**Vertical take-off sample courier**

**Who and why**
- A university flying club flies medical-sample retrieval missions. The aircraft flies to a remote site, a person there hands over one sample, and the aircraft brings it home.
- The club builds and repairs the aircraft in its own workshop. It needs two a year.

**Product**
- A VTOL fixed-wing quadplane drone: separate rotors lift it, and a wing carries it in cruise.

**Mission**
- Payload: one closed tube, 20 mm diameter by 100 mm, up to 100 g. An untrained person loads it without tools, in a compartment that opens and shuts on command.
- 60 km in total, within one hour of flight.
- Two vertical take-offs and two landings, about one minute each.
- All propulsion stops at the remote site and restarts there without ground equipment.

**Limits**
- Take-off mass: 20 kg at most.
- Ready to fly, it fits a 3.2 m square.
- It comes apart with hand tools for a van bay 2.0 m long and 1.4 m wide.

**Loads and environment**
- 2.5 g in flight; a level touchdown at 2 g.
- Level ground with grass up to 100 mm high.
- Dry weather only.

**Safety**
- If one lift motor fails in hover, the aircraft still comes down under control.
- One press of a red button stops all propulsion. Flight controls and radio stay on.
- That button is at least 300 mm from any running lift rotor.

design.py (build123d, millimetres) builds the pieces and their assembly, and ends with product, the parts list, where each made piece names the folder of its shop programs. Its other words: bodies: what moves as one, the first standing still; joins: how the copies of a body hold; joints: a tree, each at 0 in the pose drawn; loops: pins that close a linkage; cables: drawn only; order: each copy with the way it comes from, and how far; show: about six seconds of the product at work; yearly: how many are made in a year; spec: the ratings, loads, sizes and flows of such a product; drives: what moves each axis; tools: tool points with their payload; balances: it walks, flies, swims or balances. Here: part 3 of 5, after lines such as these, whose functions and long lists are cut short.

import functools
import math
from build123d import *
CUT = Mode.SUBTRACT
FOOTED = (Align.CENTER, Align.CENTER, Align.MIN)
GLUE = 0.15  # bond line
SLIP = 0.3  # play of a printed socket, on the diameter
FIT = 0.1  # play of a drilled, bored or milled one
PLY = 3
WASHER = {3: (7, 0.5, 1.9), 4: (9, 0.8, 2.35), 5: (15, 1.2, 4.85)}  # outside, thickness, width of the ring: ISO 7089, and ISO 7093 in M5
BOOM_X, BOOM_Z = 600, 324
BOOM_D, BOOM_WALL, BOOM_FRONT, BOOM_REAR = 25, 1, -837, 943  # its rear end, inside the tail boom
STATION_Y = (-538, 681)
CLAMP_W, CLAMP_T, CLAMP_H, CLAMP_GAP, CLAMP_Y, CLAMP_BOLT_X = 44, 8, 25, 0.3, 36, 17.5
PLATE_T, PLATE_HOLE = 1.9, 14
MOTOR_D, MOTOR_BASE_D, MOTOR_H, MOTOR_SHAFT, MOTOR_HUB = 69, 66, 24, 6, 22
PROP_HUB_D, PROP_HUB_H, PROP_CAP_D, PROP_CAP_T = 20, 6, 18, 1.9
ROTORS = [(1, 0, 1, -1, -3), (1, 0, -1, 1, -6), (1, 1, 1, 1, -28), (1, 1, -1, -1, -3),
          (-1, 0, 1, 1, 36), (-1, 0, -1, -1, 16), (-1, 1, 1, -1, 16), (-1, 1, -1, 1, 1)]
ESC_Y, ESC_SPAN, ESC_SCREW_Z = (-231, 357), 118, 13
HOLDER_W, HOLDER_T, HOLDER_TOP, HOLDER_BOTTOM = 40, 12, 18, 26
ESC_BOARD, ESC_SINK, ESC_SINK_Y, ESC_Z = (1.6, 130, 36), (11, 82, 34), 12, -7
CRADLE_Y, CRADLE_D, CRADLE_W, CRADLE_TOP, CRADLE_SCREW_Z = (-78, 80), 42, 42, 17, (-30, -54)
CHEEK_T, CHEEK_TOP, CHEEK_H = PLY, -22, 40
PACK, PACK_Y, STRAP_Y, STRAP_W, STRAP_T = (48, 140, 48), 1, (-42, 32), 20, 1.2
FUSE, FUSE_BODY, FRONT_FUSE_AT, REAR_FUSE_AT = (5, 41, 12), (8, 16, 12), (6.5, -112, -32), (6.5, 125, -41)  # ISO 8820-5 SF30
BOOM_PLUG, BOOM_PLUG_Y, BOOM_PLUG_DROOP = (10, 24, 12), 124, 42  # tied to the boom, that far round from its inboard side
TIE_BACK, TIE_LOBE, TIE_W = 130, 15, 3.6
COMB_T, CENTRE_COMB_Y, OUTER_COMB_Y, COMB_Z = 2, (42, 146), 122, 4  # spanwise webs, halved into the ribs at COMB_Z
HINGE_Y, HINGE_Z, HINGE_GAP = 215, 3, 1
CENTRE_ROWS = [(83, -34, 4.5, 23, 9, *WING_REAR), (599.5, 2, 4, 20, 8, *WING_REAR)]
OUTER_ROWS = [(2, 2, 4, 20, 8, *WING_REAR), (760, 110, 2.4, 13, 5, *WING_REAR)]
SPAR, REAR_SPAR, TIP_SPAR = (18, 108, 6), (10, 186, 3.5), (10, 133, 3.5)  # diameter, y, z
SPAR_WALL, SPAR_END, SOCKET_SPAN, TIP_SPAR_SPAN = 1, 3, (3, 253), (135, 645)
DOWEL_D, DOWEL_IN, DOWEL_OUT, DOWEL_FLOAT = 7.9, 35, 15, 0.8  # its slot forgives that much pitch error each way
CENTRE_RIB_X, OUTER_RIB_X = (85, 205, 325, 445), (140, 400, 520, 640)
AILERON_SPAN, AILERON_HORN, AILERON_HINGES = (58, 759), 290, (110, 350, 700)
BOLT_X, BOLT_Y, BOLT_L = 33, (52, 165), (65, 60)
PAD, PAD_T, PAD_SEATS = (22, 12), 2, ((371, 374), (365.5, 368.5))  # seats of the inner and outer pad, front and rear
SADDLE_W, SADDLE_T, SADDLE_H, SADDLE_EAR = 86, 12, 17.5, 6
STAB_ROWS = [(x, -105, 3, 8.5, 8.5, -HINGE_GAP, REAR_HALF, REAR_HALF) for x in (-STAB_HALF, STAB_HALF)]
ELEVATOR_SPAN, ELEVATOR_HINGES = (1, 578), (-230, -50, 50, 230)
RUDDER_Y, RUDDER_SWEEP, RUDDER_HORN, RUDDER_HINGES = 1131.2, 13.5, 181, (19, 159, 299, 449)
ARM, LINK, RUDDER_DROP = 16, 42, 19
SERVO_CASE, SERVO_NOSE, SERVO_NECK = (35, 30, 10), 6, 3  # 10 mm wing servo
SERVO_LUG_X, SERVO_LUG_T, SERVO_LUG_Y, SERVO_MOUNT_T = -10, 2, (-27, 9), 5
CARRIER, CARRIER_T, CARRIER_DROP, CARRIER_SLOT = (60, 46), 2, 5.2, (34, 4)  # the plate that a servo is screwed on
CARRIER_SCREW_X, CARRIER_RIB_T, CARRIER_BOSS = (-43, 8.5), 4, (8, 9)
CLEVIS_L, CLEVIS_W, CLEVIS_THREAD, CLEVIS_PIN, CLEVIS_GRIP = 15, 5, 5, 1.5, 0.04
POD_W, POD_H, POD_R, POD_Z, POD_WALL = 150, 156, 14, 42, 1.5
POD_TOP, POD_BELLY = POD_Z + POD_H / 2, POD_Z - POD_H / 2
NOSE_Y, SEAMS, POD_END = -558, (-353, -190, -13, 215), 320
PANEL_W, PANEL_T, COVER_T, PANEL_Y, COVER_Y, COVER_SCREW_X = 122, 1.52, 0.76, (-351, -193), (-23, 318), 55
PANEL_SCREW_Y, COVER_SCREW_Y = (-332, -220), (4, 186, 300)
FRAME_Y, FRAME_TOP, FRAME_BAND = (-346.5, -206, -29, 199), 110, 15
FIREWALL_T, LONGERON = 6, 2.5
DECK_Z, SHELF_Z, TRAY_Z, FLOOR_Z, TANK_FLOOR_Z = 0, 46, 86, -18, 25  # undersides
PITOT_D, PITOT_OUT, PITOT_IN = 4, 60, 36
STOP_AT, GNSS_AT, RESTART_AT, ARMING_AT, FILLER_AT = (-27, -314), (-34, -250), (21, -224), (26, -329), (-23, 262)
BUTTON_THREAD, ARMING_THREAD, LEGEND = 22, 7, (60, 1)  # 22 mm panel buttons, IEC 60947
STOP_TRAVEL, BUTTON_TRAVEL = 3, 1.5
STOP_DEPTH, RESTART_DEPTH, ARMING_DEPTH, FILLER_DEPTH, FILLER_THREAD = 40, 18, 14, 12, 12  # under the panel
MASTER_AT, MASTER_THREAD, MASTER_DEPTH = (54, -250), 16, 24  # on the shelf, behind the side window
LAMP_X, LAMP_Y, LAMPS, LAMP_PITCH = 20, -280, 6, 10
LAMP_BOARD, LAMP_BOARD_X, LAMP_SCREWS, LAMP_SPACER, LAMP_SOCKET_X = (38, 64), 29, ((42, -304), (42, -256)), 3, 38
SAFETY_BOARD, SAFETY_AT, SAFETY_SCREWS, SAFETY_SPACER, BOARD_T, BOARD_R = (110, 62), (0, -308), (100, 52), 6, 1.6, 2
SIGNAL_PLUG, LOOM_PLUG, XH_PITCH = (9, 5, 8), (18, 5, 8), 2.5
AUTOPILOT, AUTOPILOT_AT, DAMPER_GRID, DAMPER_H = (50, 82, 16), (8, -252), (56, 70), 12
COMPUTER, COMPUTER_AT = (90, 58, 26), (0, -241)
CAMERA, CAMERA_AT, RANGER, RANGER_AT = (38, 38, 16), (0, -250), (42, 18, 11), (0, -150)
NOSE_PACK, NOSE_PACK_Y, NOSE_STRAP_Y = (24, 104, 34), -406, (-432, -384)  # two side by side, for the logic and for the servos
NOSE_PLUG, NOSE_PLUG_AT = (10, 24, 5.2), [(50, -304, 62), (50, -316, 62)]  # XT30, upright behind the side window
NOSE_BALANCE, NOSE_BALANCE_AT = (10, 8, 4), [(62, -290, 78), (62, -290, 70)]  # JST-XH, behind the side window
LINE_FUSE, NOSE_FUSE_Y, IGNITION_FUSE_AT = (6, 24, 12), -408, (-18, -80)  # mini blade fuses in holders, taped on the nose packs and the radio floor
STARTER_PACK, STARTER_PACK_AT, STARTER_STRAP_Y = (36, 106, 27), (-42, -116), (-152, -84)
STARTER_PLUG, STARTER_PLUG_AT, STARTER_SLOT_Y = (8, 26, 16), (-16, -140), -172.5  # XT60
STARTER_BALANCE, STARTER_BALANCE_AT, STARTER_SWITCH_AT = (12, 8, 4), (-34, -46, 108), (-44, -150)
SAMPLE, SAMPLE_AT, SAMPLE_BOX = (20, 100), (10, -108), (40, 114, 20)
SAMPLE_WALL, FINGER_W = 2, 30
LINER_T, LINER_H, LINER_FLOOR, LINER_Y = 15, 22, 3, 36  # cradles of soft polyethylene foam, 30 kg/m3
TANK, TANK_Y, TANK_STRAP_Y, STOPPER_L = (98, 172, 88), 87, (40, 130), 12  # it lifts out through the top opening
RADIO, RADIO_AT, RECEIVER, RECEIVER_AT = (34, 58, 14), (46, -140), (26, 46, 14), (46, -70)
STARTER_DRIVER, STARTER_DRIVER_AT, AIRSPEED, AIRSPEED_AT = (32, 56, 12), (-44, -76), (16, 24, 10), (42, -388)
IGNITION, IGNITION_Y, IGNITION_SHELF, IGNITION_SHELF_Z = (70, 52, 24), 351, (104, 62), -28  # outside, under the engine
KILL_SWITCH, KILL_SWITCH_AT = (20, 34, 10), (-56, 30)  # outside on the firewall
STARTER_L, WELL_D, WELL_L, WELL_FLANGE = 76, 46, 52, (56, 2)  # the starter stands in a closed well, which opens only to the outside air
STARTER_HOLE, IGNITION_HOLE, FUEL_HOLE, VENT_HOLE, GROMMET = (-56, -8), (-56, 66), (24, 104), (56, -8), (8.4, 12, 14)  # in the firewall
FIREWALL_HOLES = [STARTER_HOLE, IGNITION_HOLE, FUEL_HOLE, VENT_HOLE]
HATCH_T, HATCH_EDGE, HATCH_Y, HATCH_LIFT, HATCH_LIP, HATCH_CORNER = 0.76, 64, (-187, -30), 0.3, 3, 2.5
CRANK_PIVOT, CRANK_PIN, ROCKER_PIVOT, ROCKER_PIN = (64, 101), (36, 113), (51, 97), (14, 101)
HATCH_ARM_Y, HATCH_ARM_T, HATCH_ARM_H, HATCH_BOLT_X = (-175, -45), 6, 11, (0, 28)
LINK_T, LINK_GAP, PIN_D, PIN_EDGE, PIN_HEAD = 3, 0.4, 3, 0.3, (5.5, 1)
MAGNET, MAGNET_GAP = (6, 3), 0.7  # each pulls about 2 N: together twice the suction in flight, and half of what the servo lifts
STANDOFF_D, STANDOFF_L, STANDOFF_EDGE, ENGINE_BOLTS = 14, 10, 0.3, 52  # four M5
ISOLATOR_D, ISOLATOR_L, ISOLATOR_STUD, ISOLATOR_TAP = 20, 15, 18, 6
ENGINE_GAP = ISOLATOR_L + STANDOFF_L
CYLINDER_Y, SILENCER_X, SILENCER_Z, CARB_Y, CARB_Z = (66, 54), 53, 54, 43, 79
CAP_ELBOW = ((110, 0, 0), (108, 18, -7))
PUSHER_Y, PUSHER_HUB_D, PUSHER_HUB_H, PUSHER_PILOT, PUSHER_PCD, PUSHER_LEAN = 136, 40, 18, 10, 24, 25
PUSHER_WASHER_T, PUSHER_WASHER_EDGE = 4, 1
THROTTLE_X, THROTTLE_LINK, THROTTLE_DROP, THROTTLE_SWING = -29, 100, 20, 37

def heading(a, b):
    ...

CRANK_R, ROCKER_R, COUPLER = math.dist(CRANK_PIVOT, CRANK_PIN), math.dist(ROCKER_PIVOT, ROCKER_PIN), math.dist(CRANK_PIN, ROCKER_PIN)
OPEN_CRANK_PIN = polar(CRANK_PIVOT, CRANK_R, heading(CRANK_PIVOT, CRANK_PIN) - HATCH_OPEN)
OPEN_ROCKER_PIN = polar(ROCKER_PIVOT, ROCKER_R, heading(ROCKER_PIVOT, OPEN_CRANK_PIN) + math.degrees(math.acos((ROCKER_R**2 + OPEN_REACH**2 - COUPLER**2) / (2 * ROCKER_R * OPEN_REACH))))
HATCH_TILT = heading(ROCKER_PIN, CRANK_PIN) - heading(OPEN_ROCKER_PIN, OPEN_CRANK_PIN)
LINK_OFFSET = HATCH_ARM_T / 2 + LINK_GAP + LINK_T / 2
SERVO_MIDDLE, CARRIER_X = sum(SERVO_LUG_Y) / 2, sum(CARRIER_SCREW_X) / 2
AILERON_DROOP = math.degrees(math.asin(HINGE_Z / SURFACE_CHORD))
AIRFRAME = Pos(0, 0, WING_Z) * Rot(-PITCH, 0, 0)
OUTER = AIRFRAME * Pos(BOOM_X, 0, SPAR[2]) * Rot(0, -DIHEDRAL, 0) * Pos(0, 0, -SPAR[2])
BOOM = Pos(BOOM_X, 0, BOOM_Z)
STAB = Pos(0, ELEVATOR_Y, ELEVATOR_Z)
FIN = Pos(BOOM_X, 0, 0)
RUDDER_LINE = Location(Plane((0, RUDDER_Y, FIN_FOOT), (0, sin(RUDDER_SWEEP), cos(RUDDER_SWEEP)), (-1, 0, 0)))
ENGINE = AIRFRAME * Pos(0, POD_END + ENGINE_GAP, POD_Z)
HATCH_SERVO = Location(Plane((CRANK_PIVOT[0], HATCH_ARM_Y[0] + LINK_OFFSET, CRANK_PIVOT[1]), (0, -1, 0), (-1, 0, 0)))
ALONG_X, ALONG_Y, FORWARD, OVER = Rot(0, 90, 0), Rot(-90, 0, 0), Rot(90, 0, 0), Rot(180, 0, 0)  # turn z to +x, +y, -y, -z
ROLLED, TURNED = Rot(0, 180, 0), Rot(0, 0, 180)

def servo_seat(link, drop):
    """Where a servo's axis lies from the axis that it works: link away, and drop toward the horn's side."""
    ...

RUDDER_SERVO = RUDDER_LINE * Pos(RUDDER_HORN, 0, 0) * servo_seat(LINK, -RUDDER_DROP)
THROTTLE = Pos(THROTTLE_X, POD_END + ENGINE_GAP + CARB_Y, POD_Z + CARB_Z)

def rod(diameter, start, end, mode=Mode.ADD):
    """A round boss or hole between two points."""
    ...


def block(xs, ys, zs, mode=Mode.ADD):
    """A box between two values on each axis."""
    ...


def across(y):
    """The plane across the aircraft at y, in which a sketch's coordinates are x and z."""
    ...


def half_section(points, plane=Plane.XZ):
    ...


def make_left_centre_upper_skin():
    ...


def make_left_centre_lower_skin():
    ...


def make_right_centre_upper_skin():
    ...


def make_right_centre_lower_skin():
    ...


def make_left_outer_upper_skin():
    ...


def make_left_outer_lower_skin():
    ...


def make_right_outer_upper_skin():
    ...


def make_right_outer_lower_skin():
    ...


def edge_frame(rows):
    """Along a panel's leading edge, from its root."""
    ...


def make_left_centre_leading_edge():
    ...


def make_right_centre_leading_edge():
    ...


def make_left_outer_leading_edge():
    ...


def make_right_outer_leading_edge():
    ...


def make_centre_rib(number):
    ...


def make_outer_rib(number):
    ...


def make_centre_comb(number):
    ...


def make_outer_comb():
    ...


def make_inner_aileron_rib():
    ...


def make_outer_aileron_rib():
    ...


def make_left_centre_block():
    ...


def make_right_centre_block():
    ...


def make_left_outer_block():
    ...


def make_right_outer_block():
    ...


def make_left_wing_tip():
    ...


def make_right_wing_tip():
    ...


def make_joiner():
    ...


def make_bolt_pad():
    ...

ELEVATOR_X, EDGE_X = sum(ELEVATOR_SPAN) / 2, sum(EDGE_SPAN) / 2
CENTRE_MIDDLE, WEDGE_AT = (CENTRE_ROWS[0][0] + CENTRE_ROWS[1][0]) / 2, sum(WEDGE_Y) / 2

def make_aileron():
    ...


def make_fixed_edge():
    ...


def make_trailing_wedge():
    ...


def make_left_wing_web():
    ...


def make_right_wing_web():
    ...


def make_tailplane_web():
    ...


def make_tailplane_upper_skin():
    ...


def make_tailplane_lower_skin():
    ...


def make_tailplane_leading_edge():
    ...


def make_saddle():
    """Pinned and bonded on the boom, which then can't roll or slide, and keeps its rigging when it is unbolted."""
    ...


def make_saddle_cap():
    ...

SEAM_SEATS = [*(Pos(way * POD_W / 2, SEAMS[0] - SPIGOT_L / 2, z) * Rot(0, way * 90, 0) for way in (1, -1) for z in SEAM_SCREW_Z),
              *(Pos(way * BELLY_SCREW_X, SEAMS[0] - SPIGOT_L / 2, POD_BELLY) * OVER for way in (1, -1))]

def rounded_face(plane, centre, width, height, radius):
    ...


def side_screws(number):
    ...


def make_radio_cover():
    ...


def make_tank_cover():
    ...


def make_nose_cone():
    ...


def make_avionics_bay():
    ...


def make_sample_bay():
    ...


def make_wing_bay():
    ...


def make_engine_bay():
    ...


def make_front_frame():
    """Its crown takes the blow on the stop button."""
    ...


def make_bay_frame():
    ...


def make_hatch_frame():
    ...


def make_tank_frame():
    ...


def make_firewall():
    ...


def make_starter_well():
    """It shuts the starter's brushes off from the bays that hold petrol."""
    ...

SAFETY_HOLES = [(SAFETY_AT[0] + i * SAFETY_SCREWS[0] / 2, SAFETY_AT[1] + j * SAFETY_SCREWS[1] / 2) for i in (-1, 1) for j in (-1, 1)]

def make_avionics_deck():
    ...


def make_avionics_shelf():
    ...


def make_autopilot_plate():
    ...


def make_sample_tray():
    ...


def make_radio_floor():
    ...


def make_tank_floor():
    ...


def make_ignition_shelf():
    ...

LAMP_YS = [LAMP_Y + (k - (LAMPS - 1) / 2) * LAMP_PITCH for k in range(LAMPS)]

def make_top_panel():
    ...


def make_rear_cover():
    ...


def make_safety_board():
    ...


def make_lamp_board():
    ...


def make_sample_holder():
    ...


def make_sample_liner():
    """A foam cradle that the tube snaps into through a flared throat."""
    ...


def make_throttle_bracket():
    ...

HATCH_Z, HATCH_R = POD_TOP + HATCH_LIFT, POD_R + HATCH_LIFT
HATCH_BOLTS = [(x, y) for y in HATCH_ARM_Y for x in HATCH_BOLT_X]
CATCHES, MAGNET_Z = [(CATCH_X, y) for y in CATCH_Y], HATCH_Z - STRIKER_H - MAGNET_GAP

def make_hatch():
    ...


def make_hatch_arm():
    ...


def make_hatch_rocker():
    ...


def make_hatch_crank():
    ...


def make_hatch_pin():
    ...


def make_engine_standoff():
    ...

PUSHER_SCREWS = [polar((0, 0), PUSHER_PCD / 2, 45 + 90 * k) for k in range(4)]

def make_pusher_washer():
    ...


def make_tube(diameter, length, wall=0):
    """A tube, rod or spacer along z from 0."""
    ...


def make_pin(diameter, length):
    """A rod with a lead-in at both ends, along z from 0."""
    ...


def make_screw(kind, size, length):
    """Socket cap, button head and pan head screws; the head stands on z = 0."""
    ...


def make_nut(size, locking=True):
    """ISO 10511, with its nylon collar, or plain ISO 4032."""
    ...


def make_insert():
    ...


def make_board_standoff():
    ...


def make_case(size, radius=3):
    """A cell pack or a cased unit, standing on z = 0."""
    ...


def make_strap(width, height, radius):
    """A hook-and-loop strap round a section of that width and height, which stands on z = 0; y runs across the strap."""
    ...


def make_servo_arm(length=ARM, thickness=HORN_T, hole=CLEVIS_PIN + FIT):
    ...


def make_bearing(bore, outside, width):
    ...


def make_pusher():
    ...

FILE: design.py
def make_fuse():
    """A strip fuse along y, soldered into its lead and sleeved."""
    with BuildPart() as fuse:
        Box(FUSE[0], FUSE[1], FUSE[2] - 0.4)
        Box(*FUSE_BODY)
    return fuse.part


# Bought: engine, with its crankshaft along y from the mounting face

ENGINE_HOLES = [(i * ENGINE_BOLTS / 2, j * ENGINE_BOLTS / 2) for i in (-1, 1) for j in (-1, 1)]
ENGINE_FLANGE, CRANK_BEARING, CRANK_BEARING_Y = 10, (15, 32, 9), (20, 98)  # 6002


def make_crankcase():
    bore, outside, width = CRANK_BEARING
    rear, front = CRANK_BEARING_Y
    with BuildPart() as case:
        extrude(rounded_face(across(0), (0, 0), ENGINE_BOLTS + 14, ENGINE_BOLTS + 14, 7), amount=ENGINE_FLANGE, dir=(0, 1, 0))
        revolve(half_section([(0, 0), (25, 0), (25, 26), (29, 32), (29, 88), (21, 98), (19, 122), (0, 122)], Plane.XY), Axis.Y)
        for way, y in zip((1, -1), CYLINDER_Y):
            block((0, way * 32), (y - 22, y + 22), (-22, 22))
        block((-19, 19), (CARB_Y - 16, CARB_Y + 16), (0, 40))
        revolve(half_section([(0, 14), (outside / 2 - 2, 14), (outside / 2 - 2, rear), (outside / 2, rear), (outside / 2, rear + width + 3), (25, rear + width + 6), (25, 85), (outside / 2, 95),
                              (outside / 2, front + width), (bore / 2 + 0.5, front + width), (bore / 2 + 0.5, 122), (0, 122)], Plane.XY), Axis.Y, mode=CUT)
        for x, z in ENGINE_HOLES:
            rod(5, (x, 0, z), (x, ENGINE_FLANGE, z), CUT)
    return case.part


def make_crankshaft():
    bore, _, width = CRANK_BEARING
    rear, front = CRANK_BEARING_Y
    journal = bore / 2 - 0.02
    with BuildPart() as shaft:
        revolve(half_section([(0, rear - 2), (journal, rear - 2), (journal, rear + width + 0.05), (9.5, rear + width + 0.05), (9.5, front - 0.05), (journal, front - 0.05), (journal, 123),
                              (PUSHER_HUB_D / 2, 123), (PUSHER_HUB_D / 2, PUSHER_Y), (PUSHER_PILOT / 2, PUSHER_Y), (PUSHER_PILOT / 2, PUSHER_Y + PUSHER_HUB_H + 3), (0, PUSHER_Y + PUSHER_HUB_H + 3)], Plane.XY), Axis.Y)
        for y in (45, 60, 75):
            rod(46, (0, y - 3, 0), (0, y + 3, 0))
        for way, y in zip((1, -1), (67.5, 52.5)):
            rod(20, (0, y - 4.5, 0), (0, y + 4.5, 0), CUT)
            rod(10, (way * 14, y - 5, 0), (way * 14, y + 5, 0))
        for x, z in PUSHER_SCREWS:
            rod(4, (x, PUSHER_Y - 11, z), (x, PUSHER_Y, z), CUT)
    return shaft.part


def make_cylinder():
    """Along x, with seven fins round the barrel, six on the head, and the exhaust port on top."""
    with BuildPart() as cylinder:
        rod(40, (32, 0, 0), (72, 0, 0))
        block((32, 36), (-22, 22), (-22, 22))
        for k in range(7):
            extrude(rounded_face(Plane.YZ.offset(40 + 4.5 * k), (0, 0), 56, 54, 8), amount=1.8)
        for k in range(6):
            extrude(rounded_face(Plane.XY.offset(8.4 * k - 22), (75, 0), 16, 48, 5), amount=2)
        block((SILENCER_X - 9, SILENCER_X + 9), (-13, 13), (0, 30))
        rod(32, (32, 0, 0), (68, 0, 0), CUT)
        rod(18, (77, 0, 0), (90, 0, 0), CUT)
        rod(17, (71, 0, 0), (77, 0, 0))
    return cylinder.part


def make_plug_cap():
    with BuildPart() as cap:
        rod(14, (77, 0, 0), CAP_ELBOW[0])
        with Locations(CAP_ELBOW[0]):
            Sphere(7.5)
        rod(10, *CAP_ELBOW)
    return cap.part


def make_silencer():
    """A can along y with its upright stub, and the neck down to the port."""
    with BuildPart() as can:
        revolve(half_section([(0, 8), (6, 8), (18, 26), (18, 108), (13, 116), (0, 116)], Plane.XY), Axis.Y)
        rod(15, (0, 32, 0), (0, 32, 73))
        block((-9, 9), (47, 73), (30 - SILENCER_Z, 0))
        revolve(half_section([(0, 10), (5.5, 10), (17, 27), (17, 107), (12, 115), (0, 115)], Plane.XY), Axis.Y, mode=CUT)
        rod(13, (0, 32, 0), (0, 32, 73), CUT)
    return can.part


def make_intake_block():
    with BuildPart() as intake:
        extrude(rounded_face(Plane.XY.offset(40), (0, CARB_Y), 44, 32, 4), amount=CARB_Z - 56)
        rod(12, (0, CARB_Y, 40), (0, CARB_Y, CARB_Z), CUT)
    return intake.part


def make_carburettor():
    """About its throttle shaft, with the diaphragm's cover toward the pod."""
    with BuildPart() as carb:
        block((-19, 19), (-14, 14), (-16, 16))
        extrude(rounded_face(across(-14), (0, 0), 32, 32, 4), amount=3)
        rod(24, (0, -17, 0), (0, -21, 0))
        for x in (-12, 12):
            for z in (-12, 12):
                rod(5, (x, -17, z), (x, -19.5, z))
        rod(12, (-26, 0, 0), (26, 0, 0))
        for y in (-8, 8):
            rod(5, (19, y, 10), (31, y, 10))
        rod(6, (19, -9, -6), (FUEL_HOLE[0] + 3, -9, -6))
        rod(4, (FUEL_HOLE[0], -9, -6), (FUEL_HOLE[0], -18, -6))
        rod(14, (0, 0, -16), (0, 0, 16), CUT)
        rod(5.06, (-26, 0, 0), (THROTTLE_X + SERVO_NECK + 6, 0, 0), CUT)
    return carb.part


def make_engine_isolator():
    """A rubber bobbin with an M5 stud on top and an M5 nut in its foot."""
    with BuildPart() as bobbin:
        Cylinder(ISOLATOR_D / 2, ISOLATOR_L, align=FOOTED)
        rod(5, (0, 0, ISOLATOR_L), (0, 0, ISOLATOR_L + ISOLATOR_STUD))
        rod(5, (0, 0, 0), (0, 0, ISOLATOR_TAP), CUT)
    return bobbin.part


def make_starter():
    with BuildPart() as starter:
        rod(38, (0, 0, 0), (0, -26, 0))
        rod(36, (0, -26, 0), (0, -STARTER_L, 0))
    return starter.part


# Bought: fittings of the pod; panel units stand on the panel's face

def make_button_body(thread, collar, height, below, travel):
    with BuildPart() as body:
        Cylinder(collar / 2, height, align=FOOTED)
        rod(thread, (0, 0, 0), (0, 0, -below))
        rod(0.45 * thread + FIT, (0, 0, height), (0, 0, -4), CUT)
        rod(0.65 * thread + FIT, (0, 0, -4), (0, 0, -6 - travel), CUT)
    return body.part


def make_button_nut(thread, height):
    with BuildPart() as nut:
        with BuildSketch():
            RegularPolygon(thread / 2 + 2, 6, major_radius=False)
            Circle(thread / 2, mode=CUT)
        extrude(amount=height)
    return nut.part


def make_button_head(thread, diameter, low, high, edge):
    with BuildPart() as head:
        rod(diameter, (0, 0, low), (0, 0, high))
        fillet(head.edges().sort_by(Axis.Z)[-1], edge)
        rod(0.45 * thread, (0, 0, low), (0, 0, -4))
        rod(0.65 * thread, (0, 0, -4), (0, 0, -6))
    return head.part


def make_lamp():
    with BuildPart() as lamp:
        rod(3, (0, 0, 0), (0, 0, 5.1))
        fillet(lamp.edges().sort_by(Axis.Z)[-1], 1.4)
        rod(3.8, (0, 0, 0), (0, 0, 1))
        for x in (-1.27, 1.27):
            rod(0.5, (x, 0, 0), (x, 0, -4))
    return lamp.part


def make_gnss_antenna():
    with BuildPart() as puck:
        rod(64, (0, 0, 6), (0, 0, 17))
        fillet(puck.edges().filter_by(GeomType.CIRCLE), 3)
        rod(30, (0, 0, 0), (0, 0, 6))
    return puck.part


PORT_X, PORT_Y, PORT_Z = (-17, -5.5, 5.5, 17), AUTOPILOT[1] / 2, AUTOPILOT[2] / 2
PILOT_PORTS = {**{name: Pos(x, PORT_Y, PORT_Z - 3.5) * ALONG_Y for name, x in zip(("rangefinder", "receiver", "radio"), PORT_X[1:])},
               **{name: Pos(x, -PORT_Y, PORT_Z + 3.5) * FORWARD for name, x in zip(("supply 1", "bus", "airspeed", "supply 2"), PORT_X)},
               "outputs": Pos(0, -PORT_Y, PORT_Z - 3.5) * FORWARD,
               **{name: Pos(-AUTOPILOT[0] / 2, y, PORT_Z) * Rot(0, -90, 0) * Rot(0, 0, 90) for name, y in (("satellites", GNSS_AT[1] - AUTOPILOT_AT[1]), ("computer", 22))},
               **{name: Pos(17, y, AUTOPILOT[2]) for name, y in (("arming", -32), ("restart", 22))}}
LOOM_PORTS, SUPPLY_PORTS = [PILOT_PORTS["outputs"]], [PILOT_PORTS["supply 1"], PILOT_PORTS["supply 2"]]
SIGNAL_PORTS = [port for port in PILOT_PORTS.values() if port not in LOOM_PORTS + SUPPLY_PORTS]


def make_plug(size):
    """Half in its socket, with a key on one corner."""
    with BuildPart() as plug:
        with BuildSketch():
            Rectangle(*size[:2])
            chamfer(vertices().sort_by_distance((*size[:2], 0))[0], 1.2)
        extrude(amount=size[2] / 2, both=True)
    return plug.part


def make_autopilot():
    with BuildPart() as case:
        add(make_case(AUTOPILOT, 1))
        for ports, size in ((SIGNAL_PORTS + SUPPLY_PORTS, SIGNAL_PLUG), (LOOM_PORTS, LOOM_PLUG)):
            with Locations(*ports):
                add(make_plug(size), mode=CUT)
    return case.part


def make_inline_plug(size):
    """A keyed plug and its socket, mated, along y."""
    with BuildPart() as plug:
        Box(*size)
        chamfer(plug.edges().filter_by(Axis.Y).group_by(Axis.X)[-1], 0.8)
    return plug.part


def make_cable_tie(diameter, inboard, outboard):
    """Round a tube, with that much room for leads on each side of it."""
    with BuildPart() as tie:
        with BuildSketch(Plane.XZ):
            with Locations(((outboard - inboard) / 2, 0)):
                inside = SlotOverall(diameter + inboard + outboard, diameter)
            offset(amount=1)
            add(inside, mode=CUT)
            with Locations((0, -diameter / 2 - 2.5)):
                Rectangle(5, 4)
        extrude(amount=TIE_W / 2, both=True)
    return tie.part


def make_damper():
    """A thin-walled bellows; four of them tune the autopilot to 31 Hz, well under the rotors' 63 and the engine's 100 to 142."""
    outside, inside = [(5, 0), (5, 2), (7, 4)], [(4.3, 1), (4.3, 2.3), (6.3, 4.3)]
    with BuildPart() as damper:
        for corners, mode in ((outside, Mode.ADD), (inside, CUT)):
            lower = [(0, corners[0][1]), *corners]
            revolve(half_section([*lower, *((r, DAMPER_H - z) for r, z in lower[::-1])]), Axis.Z, mode=mode)
        rod(3, (0, 0, 0), (0, 0, DAMPER_H), CUT)
    return damper.part


def make_sensor(size, lens, reach):
    """A camera or rangefinder that hangs under z = 0 and looks down."""
    with BuildPart() as sensor:
        Box(*size, align=(Align.CENTER, Align.CENTER, Align.MAX))
        rod(lens, (0, 0, 0), (0, 0, -reach))
    return sensor.part


def make_tank():
    with BuildPart() as tank:
        add(make_case(TANK, 10))
        with Locations((0, 0, 0.8)):
            add(make_case([side - 1.6 for side in TANK], 9.2), mode=CUT)
        rod(30, (0, TANK[1] / 2 - 0.5, TANK[2] / 2), (0, TANK[1] / 2 + STOPPER_L, TANK[2] / 2))
    return tank.part


def make_grommet():
    bore, groove, lip = (diameter / 2 for diameter in GROMMET)
    with BuildPart() as grommet:
        revolve(half_section([(bore, -2), (groove - 0.5, -2), (lip, -1), (lip, 0), (groove, 0), (groove, FIREWALL_T), (lip, FIREWALL_T), (lip, FIREWALL_T + 1),
                              (groove - 0.5, FIREWALL_T + 2), (bore, FIREWALL_T + 2)]), Axis.Z)
    return grommet.part


def make_fuel_filler():
    with BuildPart() as filler:
        extrude(rounded_face(Plane.XY, (0, 0), 26, 32, 2), amount=2.5)
        rod(FILLER_THREAD, (0, 0, 0), (0, 0, -FILLER_DEPTH))
    return filler.part


# Places

def opposite(place):
    """The place on the right side for a piece that is symmetric about its own yz plane, or mirrored about it."""
    plane = Plane(place)
    flip = lambda v: Vector(-v.X, v.Y, v.Z)
    return Location(Plane(flip(plane.origin), -flip(plane.x_dir), flip(plane.z_dir)))


def sides(places, turn=Location()):
    """The left copies, then the right ones; turn is ROLLED for a piece symmetric about its xy plane, TURNED about its xz plane."""
    return [*places, *(opposite(place) * turn for place in places)]


def each(frames, places):
    return [frame * place for frame in frames for place in places]


def placed(piece, places):
    return [place * piece for place in places]


def point(place, x=0, y=0, z=0):
    return [round(v, 3) for v in (place * Pos(x, y, z)).position]


def direction(place, x=0, y=0, z=0):
    return [round(v, 6) for v in ((place * Pos(x, y, z)).position - place.position).normalized()]


def on_panel(spot, lift=0):
    return AIRFRAME * Pos(*spot, POD_TOP + (PANEL_T if spot[1] < PANEL_Y[1] else COVER_T) + lift)


def in_pod(spot, z):
    return AIRFRAME * Pos(*spot, z)


BOOMS = [Pos(side * BOOM_X, 0, BOOM_Z) for side in (1, -1)]
STATIONS = each(BOOMS, [Pos(0, y, 0) for y in STATION_Y])
MOTORS = [Pos(side * BOOM_X, STATION_Y[station], BOOM_Z) * Rot(0, 90 - 90 * up, 0) * Pos(0, 0, CLAMP_H + PLATE_T) for side, station, up, _, _ in ROTORS]
BELLS = [motor * Rot(0, 0, 90 - up * angle) for motor, (_, _, up, _, angle) in zip(MOTORS, ROTORS)]
PROPELLERS = [bell * Pos(0, 0, MOTOR_H + PROP_HUB_H / 2) * Rot(90 - 90 * rotor[2], 0, 0) for bell, rotor in zip(BELLS, ROTORS)]
CLAMP_BOLTS = each(STATIONS, [Pos(x, y, 0) for x in (-CLAMP_BOLT_X, CLAMP_BOLT_X) for y in (-CLAMP_Y, CLAMP_Y)])
# One controller for each rotor, outboard for the upper one, with the capacitors toward the wing
CONTROLLERS = [Pos(side * (BOOM_X + up * HOLDER_W / 2), ESC_Y[station], BOOM_Z + ESC_Z) * Rot(0, 90 - 90 * side * up, 0) * Rot(180 - 180 * station, 0, 0) for side, station, up, _, _ in ROTORS]
PACK_SEATS = each(BOOMS, [Pos(way * CRADLE_W / 2, PACK_Y, CHEEK_TOP - PACK[0] / 2) * Rot(0, way * 90, 0) for way in (1, -1)])
CHEEKS = each(BOOMS, [Pos(way * CRADLE_W / 2, sum(CRADLE_Y) / 2, CHEEK_TOP - CHEEK_H / 2) * Rot(0, way * 90, 0) * Rot(0, 0, 90) for way in (1, -1)])
ELBOWS = each(BOOMS, [Pos(0, BOOM_FRONT, 0)])
SADDLES = each(BOOMS, [Pos(0, y, 0) for y in BOLT_Y])
BOOM_PLUG_TURN = BOOM * Pos(0, BOOM_PLUG_Y, 0) * Rot(0, -BOOM_PLUG_DROOP, 0)
BOOM_PLUG_SEAT = BOOM_PLUG_TURN * Pos(-(BOOM_D + BOOM_PLUG[0]) / 2, 0, 0)
PLUG_TIE_GAP = BOOM_PLUG[0] + (BOOM_D - math.sqrt(BOOM_D**2 - BOOM_PLUG[2] ** 2)) / 2
WING_TIP = OUTER * Pos(OUTER_ROWS[1][0] + GLUE, 0, 0)
PADS = sides([Pos(BOOM_X + way * BOLT_X, y, z) for y, seats in zip(BOLT_Y, PAD_SEATS) for way, z in zip((-1, 1), seats)])

# Linkages: ailerons, elevators and rudders, left then right, and the throttle
AILERON_LINE = OUTER * Pos(0, HINGE_Y, HINGE_Z)
AILERON = AILERON_LINE * Rot(-AILERON_DROOP, 0, 0)
AILERON_SERVO = AILERON_LINE * Pos(AILERON_HORN, 0, 0) * servo_seat(LINK, 0)
ELEVATOR = STAB * Pos(ELEVATOR_X, 0, 0)
ELEVATOR_SERVO = ELEVATOR * servo_seat(LINK, 0) * ROLLED
THROTTLE_SERVO = AIRFRAME * THROTTLE * servo_seat(THROTTLE_LINK, THROTTLE_DROP)
HORNS = sides([AILERON * Pos(AILERON_HORN, 0, 0), ELEVATOR, FIN * RUDDER_LINE * Pos(RUDDER_HORN, 0, 0) * ROLLED])
SERVOS = [*sides([AILERON_SERVO, ELEVATOR_SERVO, FIN * RUDDER_SERVO], ROLLED), THROTTLE_SERVO, AIRFRAME * HATCH_SERVO]
SERVO_ARMS = [*sides([AILERON_SERVO * Rot(-AILERON_DROOP, 0, 0), ELEVATOR_SERVO * OVER, FIN * RUDDER_SERVO * OVER], TURNED), THROTTLE_SERVO]
LEVERS = [*HORNS, AIRFRAME * THROTTLE * TURNED]
SERVO_SCREWS = [servo * (Pos(SERVO_LUG_X + SERVO_LUG_T, y, 0) * ALONG_X if servo is THROTTLE_SERVO else Pos(SERVO_LUG_X, y, 0) * Rot(0, -90, 0)) for servo in SERVOS for y in SERVO_LUG_Y]
CARRIERS = sides([servo * Pos(0, SERVO_MIDDLE, 0) * turn for servo, turn in zip(SERVOS, (Location(), OVER, Location()))], TURNED)

# A carrier is screwed on from its back in wing and tailplane, and from the servo's side on a fin
CARRIER_HEADS = [Pos(0, 0, -CARRIER_DROP - CARRIER_T) * OVER] * 2 + [Pos(0, 0, -CARRIER_DROP)]
CARRIER_SCREWS = [carrier * Pos(x, 0, 0) * head for carrier, head in zip(CARRIERS, CARRIER_HEADS * 2) for x in CARRIER_SCREW_X]


def clevis_places(arm, lever):
    a, b, axis = Vector(point(arm, z=-ARM)), Vector(point(lever, z=-ARM)), Plane(arm).x_dir
    return [Location(Plane(here, axis, axis.cross(there - here))) for here, there in ((a, b), (b, a))]


CLEVISES = [place for arm, lever in zip(SERVO_ARMS, LEVERS) for place in clevis_places(arm, lever)]
PUSHRODS = [clevis * Pos(0, CLEVIS_L - CLEVIS_THREAD, 0) * ALONG_Y for clevis in CLEVISES[::2]]
HINGE_LINES = [(AILERON_LINE, AILERON, AILERON_HINGES), (ELEVATOR, ELEVATOR, ELEVATOR_HINGES), (FIN * RUDDER_LINE, FIN * RUDDER_LINE, RUDDER_HINGES)]
HINGE_FORKS = sides([fixed * Pos(x, 0, 0) for fixed, _, xs in HINGE_LINES for x in xs])
HINGE_EYES = sides([moving * Pos(x, 0, 0) for _, moving, xs in HINGE_LINES for x in xs])

CRANKSHAFT = ENGINE * Rot(0, PUSHER_LEAN - 90, 0)
PUSHER_FACE = CRANKSHAFT * Pos(0, PUSHER_Y + PUSHER_HUB_H, 0) * ALONG_Y
HATCH = AIRFRAME * Pos(OPEN_CRANK_PIN[0], 0, OPEN_CRANK_PIN[1]) * Rot(0, HATCH_TILT, 0) * Pos(-CRANK_PIN[0], 0, -CRANK_PIN[1])
CRANK_ANGLE = heading(CRANK_PIVOT, OPEN_CRANK_PIN)


def hatch_spot(spot, y):
    return AIRFRAME * Pos(spot[0], y, spot[1])


def hatch_pin(spot, arm, way):
    """A pin through the link on the side way of the front (0) or rear (1) arm."""
    return hatch_spot(spot, HATCH_ARM_Y[arm] + way * (LINK_OFFSET + LINK_T / 2 + LINK_GAP)) * Rot(-90 * way, 0, 0)


HATCH_PINS = [hatch_pin(OPEN_CRANK_PIN, 0, 1), hatch_pin(OPEN_CRANK_PIN, 1, -1), hatch_pin(OPEN_ROCKER_PIN, 0, -1), hatch_pin(OPEN_ROCKER_PIN, 1, 1),
              hatch_pin(ROCKER_PIVOT, 0, -1), hatch_pin(ROCKER_PIVOT, 1, 1), hatch_pin(CRANK_PIVOT, 1, -1)]
SEAM_SCREWS = each([AIRFRAME], SEAM_SEATS)
SIDE_SCREWS = [AIRFRAME * Pos(POD_W / 2, *spot) * ALONG_X for number in (0, 1) for spot in side_screws(number)]
NOSE_PACK_X, NOSE_PACK_TOP = [way * NOSE_PACK[0] / 2 for way in (-1, 1)], DECK_Z + PLY + NOSE_PACK[2]
LAMP_BOARD_Z, SAFETY_Z, PILOT_Z = POD_TOP - LAMP_SPACER - BOARD_T, DECK_Z + PLY + SAFETY_SPACER, SHELF_Z + PLY + DAMPER_H
PILOT_SEAT, MASTER_SEAT = in_pod(AUTOPILOT_AT, PILOT_Z + PAD_T), in_pod(MASTER_AT, SHELF_Z + PLY)
BOLT_SEATS = [each([pad for pad in PADS if round(pad.position.Y) == y], [Pos(0, 0, PAD_T + WASHER[4][1])]) for y in BOLT_Y]
PLUG_CAPS = [ENGINE * Pos(0, y, 0) * turn for y, turn in zip(CYLINDER_Y, (Location(), ROLLED * Rot(-2 * heading((0, 0), CAP_ELBOW[1][1:]), 0, 0)))]


if __name__ == "__main__":
    lift_propellers = {sense: [place for place, rotor in zip(PROPELLERS, ROTORS) if rotor[3] == sense] for sense in (1, -1)}
    pan_screw = make_screw("pan", 2.2, 6.5)
    assembly = Compound(children=[
        AIRFRAME * make_wing_bay(),  # Wing bay-1
        AIRFRAME * make_engine_bay(),  # Engine bay-1
        AIRFRAME * make_sample_bay(),  # Sample bay-1
        AIRFRAME * make_avionics_bay(),  # Avionics bay-1
        AIRFRAME * make_nose_cone(),  # Nose cone-1
        *placed(make_insert(), each(SEAM_SCREWS, [Pos(0, 0, -POD_WALL - SLIP)])),  # Seam insert
        *placed(make_screw("button", 3, 6), SEAM_SCREWS),  # Seam screw
        AIRFRAME * make_radio_cover(),  # Radio cover-1
        AIRFRAME * make_tank_cover(),  # Tank cover-1
        *placed(pan_screw, SIDE_SCREWS),  # Side screw
        in_pod((0, FRAME_Y[0]), 0) * make_front_frame(),  # Front frame-1
        in_pod((0, FRAME_Y[1]), 0) * make_bay_frame(),  # Bay frame-1
        in_pod((0, FRAME_Y[2]), 0) * make_hatch_frame(),  # Hatch frame-1
        in_pod((0, FRAME_Y[3]), 0) * make_tank_frame(),  # Tank frame-1
        in_pod((0, POD_END), 0) * make_firewall(),  # Firewall-1
        *placed(make_grommet(), [in_pod((x, POD_END), z) * FORWARD for x, z in FIREWALL_HOLES]),  # Grommet
        in_pod((0, 0), DECK_Z) * make_avionics_deck(),  # Avionics deck-1
        in_pod((0, 0), SHELF_Z) * make_avionics_shelf(),  # Avionics shelf-1
        in_pod((0, 0), TRAY_Z) * make_sample_tray(),  # Sample tray-1
        in_pod((0, 0), FLOOR_Z) * make_radio_floor(),  # Radio floor-1
        in_pod((0, 0), TANK_FLOOR_Z) * make_tank_floor(),  # Tank floor-1
        in_pod((0, 0), POD_TOP) * make_top_panel(),  # Top panel-1
        in_pod((0, 0), POD_TOP) * make_rear_cover(),  # Rear cover-1
        *placed(pan_screw, [on_panel((x, y)) for y in PANEL_SCREW_Y + COVER_SCREW_Y for x in (-COVER_SCREW_X, COVER_SCREW_X)]),  # Cover screw
        in_pod((0, NOSE_Y - PITOT_OUT), POD_Z) * ALONG_Y * make_tube(PITOT_D, PITOT_OUT + PITOT_IN, 1),  # Pitot tube-1
        on_panel(STOP_AT) * make_tube(*LEGEND, (LEGEND[0] - BUTTON_THREAD - SLIP) / 2),  # Stop legend-1
        on_panel(STOP_AT, LEGEND[1]) * make_button_body(BUTTON_THREAD, 30, 8, STOP_DEPTH, STOP_TRAVEL),  # Stop switch-1
        on_panel(STOP_AT, LEGEND[1]) * make_button_head(BUTTON_THREAD, 33, 8 + STOP_TRAVEL, 26, 3),  # Stop mushroom-1
        on_panel(RESTART_AT) * make_button_body(BUTTON_THREAD, 36, 2, RESTART_DEPTH, BUTTON_TRAVEL),  # Restart switch-1
        on_panel(RESTART_AT) * make_button_head(BUTTON_THREAD, 32, 2 + BUTTON_TRAVEL, 6, 1.5),  # Restart button-1
        *placed(make_button_nut(BUTTON_THREAD, 4), [on_panel(spot, -PANEL_T) * OVER for spot in (STOP_AT, RESTART_AT)]),  # Button nut
        on_panel(ARMING_AT) * make_button_body(ARMING_THREAD, 10.5, 2.5, ARMING_DEPTH, BUTTON_TRAVEL),  # Arming switch-1
        on_panel(ARMING_AT) * make_button_head(ARMING_THREAD, 5, 2.5 + BUTTON_TRAVEL, 8, 1),  # Arming button-1
        on_panel(ARMING_AT, -PANEL_T) * OVER * make_button_nut(ARMING_THREAD, 2),  # Arming nut-1
        MASTER_SEAT * make_button_body(MASTER_THREAD, 18, 2, MASTER_DEPTH, BUTTON_TRAVEL),  # Master switch-1
        MASTER_SEAT * make_button_head(MASTER_THREAD, 13, 2 + BUTTON_TRAVEL, 6, 1),  # Master button-1
        in_pod(MASTER_AT, SHELF_Z) * OVER * make_button_nut(MASTER_THREAD, 3),  # Master nut-1
        on_panel(GNSS_AT) * make_gnss_antenna(),  # Satellite receiver-1
        on_panel(FILLER_AT) * make_fuel_filler(),  # Fuel filler-1
        on_panel(FILLER_AT, -COVER_T) * OVER * make_button_nut(FILLER_THREAD, 3),  # Filler nut-1
        in_pod((LAMP_BOARD_X, LAMP_Y), LAMP_BOARD_Z) * make_lamp_board(),  # Lamp board-1
        *placed(make_lamp(), [in_pod((LAMP_X, y), LAMP_BOARD_Z + BOARD_T) for y in LAMP_YS]),  # Lamp
        *placed(make_tube(6, LAMP_SPACER, 1.4), [in_pod(spot, LAMP_BOARD_Z + BOARD_T) for spot in LAMP_SCREWS]),  # Lamp spacer
        in_pod(SAFETY_AT, SAFETY_Z) * make_safety_board(),  # Safety board-1
        *placed(make_board_standoff(), [in_pod(spot, DECK_Z + PLY) for spot in SAFETY_HOLES]),  # Board standoff
        *placed(make_screw("button", 3, 12), [on_panel(spot) for spot in LAMP_SCREWS]),  # Lamp screw
        *placed(make_screw("button", 3, 6), [in_pod(spot, SAFETY_Z + BOARD_T) for spot in SAFETY_HOLES]),  # Board screw
        *placed(make_nut(3), [in_pod(spot, z) * OVER for spots, z in ((LAMP_SCREWS, LAMP_BOARD_Z), (SAFETY_HOLES, DECK_Z)) for spot in spots]),  # Board nut
        *placed(make_damper(), each([in_pod(AUTOPILOT_AT, SHELF_Z + PLY)], GridLocations(*DAMPER_GRID, 2, 2).locations)),  # Damper
        in_pod(AUTOPILOT_AT, PILOT_Z) * make_autopilot_plate(),  # Autopilot plate-1
        PILOT_SEAT * make_autopilot(),  # Autopilot-1
        *placed(make_plug(SIGNAL_PLUG), each([PILOT_SEAT], SIGNAL_PORTS)),  # Signal plug
        *placed(make_plug(SIGNAL_PLUG), each([PILOT_SEAT], SUPPLY_PORTS)),  # Supply plug
        *placed(make_plug(LOOM_PLUG), each([PILOT_SEAT], LOOM_PORTS)),  # Loom plug
        in_pod(COMPUTER_AT, DECK_Z + PLY) * make_case(COMPUTER),  # Computer-1
        in_pod(CAMERA_AT, DECK_Z) * make_sensor(CAMERA, 18, 33),  # Camera-1
        in_pod(RANGER_AT, FLOOR_Z) * make_sensor(RANGER, 16, 16),  # Rangefinder-1
        in_pod(AIRSPEED_AT, DECK_Z + PLY) * make_case(AIRSPEED, 1),  # Airspeed sensor-1
        in_pod(RADIO_AT, FLOOR_Z + PLY) * make_case(RADIO, 1),  # Telemetry radio-1
        in_pod(RECEIVER_AT, FLOOR_Z + PLY) * make_case(RECEIVER, 1),  # Receiver-1
        in_pod(STARTER_DRIVER_AT, FLOOR_Z + PLY) * make_case(STARTER_DRIVER, 2),  # Starter controller-1
        in_pod((0, 0), IGNITION_SHELF_Z) * make_ignition_shelf(),  # Ignition shelf-1
        in_pod((0, IGNITION_Y), IGNITION_SHELF_Z + FIREWALL_T) * make_case(IGNITION, 2),  # Ignition-1
        in_pod((0, IGNITION_Y), IGNITION_SHELF_Z) * make_strap(IGNITION[0], IGNITION[2] + FIREWALL_T, 2),  # Ignition strap-1
        in_pod((KILL_SWITCH_AT[0], POD_END), KILL_SWITCH_AT[1]) * ALONG_Y * make_case(KILL_SWITCH, 1),  # Kill switch-1
        in_pod(IGNITION_FUSE_AT, FLOOR_Z + PLY) * make_case(LINE_FUSE, 1),  # Ignition fuse-1
        in_pod((0, POD_END - FIREWALL_T), POD_Z) * FORWARD * make_starter_well(),  # Starter well-1
        *placed(make_case(NOSE_PACK), [in_pod((x, NOSE_PACK_Y), DECK_Z + PLY) for x in NOSE_PACK_X]),  # Avionics battery
        *placed(make_strap(2 * NOSE_PACK[0], NOSE_PACK[2] + PLY, 3), [in_pod((0, y), DECK_Z) for y in NOSE_STRAP_Y]),  # Nose strap
        *placed(make_case(LINE_FUSE, 1), [in_pod((x + 3, NOSE_FUSE_Y), NOSE_PACK_TOP) for x in NOSE_PACK_X]),  # Avionics fuse
        *placed(make_inline_plug(NOSE_PLUG), [AIRFRAME * Pos(*spot) * FORWARD for spot in NOSE_PLUG_AT]),  # Avionics plug
        *placed(make_case(NOSE_BALANCE, 0.5), [AIRFRAME * Pos(*spot) for spot in NOSE_BALANCE_AT]),  # Avionics balance plug
        AIRFRAME * Pos(*STARTER_BALANCE_AT) * make_case(STARTER_BALANCE, 0.5),  # Starter balance plug-1
        in_pod(STARTER_PACK_AT, TRAY_Z + PLY) * make_case(STARTER_PACK),  # Starter battery-1
        *placed(make_strap(STARTER_PACK[0], STARTER_PACK[2] + PLY, 3), [in_pod((STARTER_PACK_AT[0], y), TRAY_Z) for y in STARTER_STRAP_Y]),  # Tray strap
        in_pod(STARTER_PLUG_AT, TRAY_Z + PLY + STARTER_PLUG[2] / 2) * make_inline_plug(STARTER_PLUG),  # Starter plug-1
        in_pod((0, TANK_Y), TANK_FLOOR_Z + PLY) * make_tank(),  # Fuel tank-1
        *placed(make_strap(TANK[0], TANK[2] + PLY, 10), [in_pod((0, y), TANK_FLOOR_Z) for y in TANK_STRAP_Y]),  # Tank strap
        in_pod(SAMPLE_AT, TRAY_Z + PLY) * make_sample_holder(),  # Sample holder-1
        *placed(make_sample_liner(), each([in_pod(SAMPLE_AT, TRAY_Z + PLY + SAMPLE_WALL)], [Pos(0, y, 0) for y in (-LINER_Y, LINER_Y)])),  # Sample liner

        HATCH * make_hatch(),  # Hatch-1
        *placed(make_hatch_arm(), [HATCH * Pos(0, y, 0) for y in HATCH_ARM_Y]),  # Hatch arm
        *placed(make_screw("pan", 2, 16), [HATCH * Pos(x, y, HATCH_Z + HATCH_T) for x, y in HATCH_BOLTS]),  # Hatch screw
        *placed(make_nut(2), [HATCH * Pos(x, y, HATCH_Z - HATCH_ARM_H) * OVER for x, y in HATCH_BOLTS]),  # Hatch nut
        *placed(make_screw("cap", 3, 8), [HATCH * Pos(*spot, HATCH_Z) * OVER for spot in CATCHES]),  # Hatch striker
        *placed(make_nut(3), [HATCH * Pos(*spot, HATCH_Z + HATCH_T) for spot in CATCHES]),  # Striker nut
        *placed(make_tube(*MAGNET), [in_pod(spot, MAGNET_Z - MAGNET[1]) for spot in CATCHES]),  # Hatch magnet
        *placed(make_hatch_rocker(), [hatch_spot(ROCKER_PIVOT, y + way * LINK_OFFSET) * FORWARD * Rot(0, 0, heading(ROCKER_PIVOT, OPEN_ROCKER_PIN)) for y, way in zip(HATCH_ARM_Y, (-1, 1))]),  # Hatch rocker
        hatch_spot(CRANK_PIVOT, HATCH_ARM_Y[1] - LINK_OFFSET) * FORWARD * Rot(0, 0, CRANK_ANGLE) * make_hatch_crank(),  # Hatch crank-1
        SERVOS[7] * Rot(CRANK_ANGLE, 0, 0) * make_servo_arm(CRANK_R, LINK_T, PIN_D + FIT),  # Hatch servo arm-1
        *placed(make_hatch_pin(), HATCH_PINS),  # Hatch pin

        ENGINE * make_crankcase(),  # Crankcase-1
        CRANKSHAFT * make_crankshaft(),  # Crankshaft-1
        *placed(make_bearing(*CRANK_BEARING), [ENGINE * Pos(0, y, 0) * ALONG_Y for y in CRANK_BEARING_Y]),  # Crank bearing
        *placed(make_cylinder(), [ENGINE * Pos(0, y, 0) * turn for y, turn in zip(CYLINDER_Y, (Location(), TURNED))]),  # Cylinder
        *placed(make_plug_cap(), PLUG_CAPS),  # Plug cap
        *placed(make_silencer(), sides([ENGINE * Pos(SILENCER_X, 0, SILENCER_Z)])),  # Silencer
        ENGINE * make_intake_block(),  # Intake block-1
        ENGINE * Pos(0, CARB_Y, CARB_Z) * make_carburettor(),  # Carburettor-1
        LEVERS[6] * make_servo_arm(),  # Throttle lever-1
        ENGINE * make_starter(),  # Starter-1
        *placed(make_engine_standoff(), [ENGINE * Pos(x, 0, z) * FORWARD for x, z in ENGINE_HOLES]),  # Engine standoff
        *placed(make_engine_isolator(), [ENGINE * Pos(x, -ENGINE_GAP, z) * ALONG_Y for x, z in ENGINE_HOLES]),  # Engine isolator
        *placed(make_tube(*WASHER[5]), [ENGINE * Pos(x, -ENGINE_GAP - FIREWALL_T, z) * FORWARD for x, z in ENGINE_HOLES]),  # Engine washer
        *placed(make_screw("cap", 5, 12), [ENGINE * Pos(x, -ENGINE_GAP - FIREWALL_T - WASHER[5][1], z) * FORWARD for x, z in ENGINE_HOLES]),  # Engine bolt
        CRANKSHAFT * Pos(0, PUSHER_Y + PUSHER_HUB_H / 2, 0) * FORWARD * make_pusher(),  # Pusher-1
        PUSHER_FACE * make_pusher_washer(),  # Pusher washer-1
        *placed(make_screw("cap", 4, 30), [PUSHER_FACE * Pos(*spot, PUSHER_WASHER_T) for spot in PUSHER_SCREWS]),  # Pusher screw
        THROTTLE_SERVO * Pos(SERVO_LUG_X - SERVO_MOUNT_T / 2, 0, 0) * make_throttle_bracket(),  # Throttle bracket-1

        AIRFRAME * Pos(SPAR_END - BOOM_X, *SPAR[1:]) * ALONG_X * make_tube(SPAR[0], 2 * (BOOM_X - SPAR_END), SPAR_WALL),  # Main spar-1
        AIRFRAME * Pos(SPAR_END - BOOM_X, *REAR_SPAR[1:]) * ALONG_X * make_tube(REAR_SPAR[0], 2 * (BOOM_X - SPAR_END), SPAR_WALL),  # Rear spar-1
        AIRFRAME * make_left_centre_upper_skin(),  # Left centre upper skin-1
        AIRFRAME * make_left_centre_lower_skin(),  # Left centre lower skin-1
        AIRFRAME * make_right_centre_upper_skin(),  # Right centre upper skin-1
        AIRFRAME * make_right_centre_lower_skin(),  # Right centre lower skin-1
        *placed(make_centre_rib(0), sides([AIRFRAME * Pos(CENTRE_RIB_X[0], 0, 0)])),  # Centre rib A
        *placed(make_centre_rib(1), sides([AIRFRAME * Pos(CENTRE_RIB_X[1], 0, 0)])),  # Centre rib B
        *placed(make_centre_rib(2), sides([AIRFRAME * Pos(CENTRE_RIB_X[2], 0, 0)])),  # Centre rib C
        *placed(make_centre_rib(3), sides([AIRFRAME * Pos(CENTRE_RIB_X[3], 0, 0)])),  # Centre rib D
        AIRFRAME * make_left_centre_block(),  # Left centre block-1
        AIRFRAME * make_right_centre_block(),  # Right centre block-1
        AIRFRAME * edge_frame(CENTRE_ROWS) * make_left_centre_leading_edge(),  # Left centre leading edge-1
        opposite(AIRFRAME * edge_frame(CENTRE_ROWS)) * make_right_centre_leading_edge(),  # Right centre leading edge-1
        *placed(make_trailing_wedge(), sides([AIRFRAME * Pos(CENTRE_MIDDLE, WEDGE_AT, 0)])),  # Trailing wedge
        *placed(make_centre_comb(0), sides([AIRFRAME * Pos(0, CENTRE_COMB_Y[0], 0)], TURNED)),  # Front comb
        *placed(make_centre_comb(1), sides([AIRFRAME * Pos(0, CENTRE_COMB_Y[1], 0)], TURNED)),  # Rear comb
        OUTER * make_left_outer_upper_skin(),  # Left outer upper skin-1
        OUTER * make_left_outer_lower_skin(),  # Left outer lower skin-1
        opposite(OUTER) * make_right_outer_upper_skin(),  # Right outer upper skin-1
        opposite(OUTER) * make_right_outer_lower_skin(),  # Right outer lower skin-1
        *placed(make_outer_rib(0), sides([OUTER * Pos(OUTER_RIB_X[0], 0, 0)])),  # Outer rib A
        *placed(make_outer_rib(1), sides([OUTER * Pos(OUTER_RIB_X[1], 0, 0)])),  # Outer rib B
        *placed(make_outer_rib(2), sides([OUTER * Pos(OUTER_RIB_X[2], 0, 0)])),  # Outer rib C
        *placed(make_outer_rib(3), sides([OUTER * Pos(OUTER_RIB_X[3], 0, 0)])),  # Outer rib D
        *placed(make_inner_aileron_rib(), sides([OUTER * Pos(AILERON_HORN + CARRIER_SCREW_X[0], 0, 0)])),  # Inner aileron rib
        *placed(make_outer_aileron_rib(), sides([OUTER * Pos(AILERON_HORN + CARRIER_SCREW_X[1], 0, 0)])),  # Outer aileron rib
        OUTER * make_left_outer_block(),  # Left outer block-1
        opposite(OUTER) * make_right_outer_block(),  # Right outer block-1
        OUTER * edge_frame(OUTER_ROWS) * make_left_outer_leading_edge(),  # Left outer leading edge-1
        opposite(OUTER * edge_frame(OUTER_ROWS)) * make_right_outer_leading_edge(),  # Right outer leading edge-1
        *placed(make_outer_comb(), sides([OUTER * Pos(0, OUTER_COMB_Y, 0)], TURNED)),  # Outer comb
        WING_TIP * make_left_wing_tip(),  # Left wing tip-1
        opposite(WING_TIP) * make_right_wing_tip(),  # Right wing tip-1
        AILERON_LINE * make_left_wing_web(),  # Left wing web-1
        opposite(AILERON_LINE) * make_right_wing_web(),  # Right wing web-1
        *placed(make_tube(SPAR[0], SOCKET_SPAN[1] - SOCKET_SPAN[0], SPAR_WALL), sides([OUTER * Pos(SOCKET_SPAN[0], *SPAR[1:]) * ALONG_X])),  # Outer spar
        *placed(make_tube(TIP_SPAR[0], TIP_SPAR_SPAN[1] - TIP_SPAR_SPAN[0], SPAR_WALL), sides([OUTER * Pos(TIP_SPAR_SPAN[0], *TIP_SPAR[1:]) * ALONG_X])),  # Tip spar
        *placed(make_joiner(), sides([AIRFRAME * Pos(BOOM_X, *SPAR[1:])], TURNED)),  # Joiner
        *placed(make_pin(DOWEL_D, DOWEL_IN + DOWEL_OUT), sides([AIRFRAME * Pos(BOOM_X - DOWEL_IN, *REAR_SPAR[1:]) * ALONG_X])),  # Wing dowel
        *placed(make_fixed_edge(), sides([AILERON * Pos(EDGE_X, 0, 0)])),  # Fixed edge
        *placed(make_aileron(), sides([AILERON], ROLLED)),  # Aileron
        *placed(make_bolt_pad(), PADS),  # Bolt pad
        *placed(make_tube(*WASHER[4]), each(PADS, [Pos(0, 0, PAD_T)])),  # Wing washer
        *placed(make_screw("cap", 4, BOLT_L[0]), BOLT_SEATS[0]),  # Front wing bolt
        *placed(make_screw("cap", 4, BOLT_L[1]), BOLT_SEATS[1]),  # Rear wing bolt
        *placed(make_nut(4), [Pos(pad.position.X, pad.position.Y, BOOM_Z - SADDLE_EAR) * OVER for pad in PADS]),  # Wing nut
        *placed(make_saddle(), SADDLES),  # Saddle
        *placed(make_saddle_cap(), each(SADDLES, [ROLLED])),  # Saddle cap

        STAB * make_tailplane_upper_skin(),  # Tailplane upper skin-1
        STAB * make_tailplane_lower_skin(),  # Tailplane lower skin-1
        STAB * make_tailplane_web(),  # Tailplane web-1
        STAB * edge_frame(STAB_ROWS) * make_tailplane_leading_edge(),  # Tailplane leading edge-1
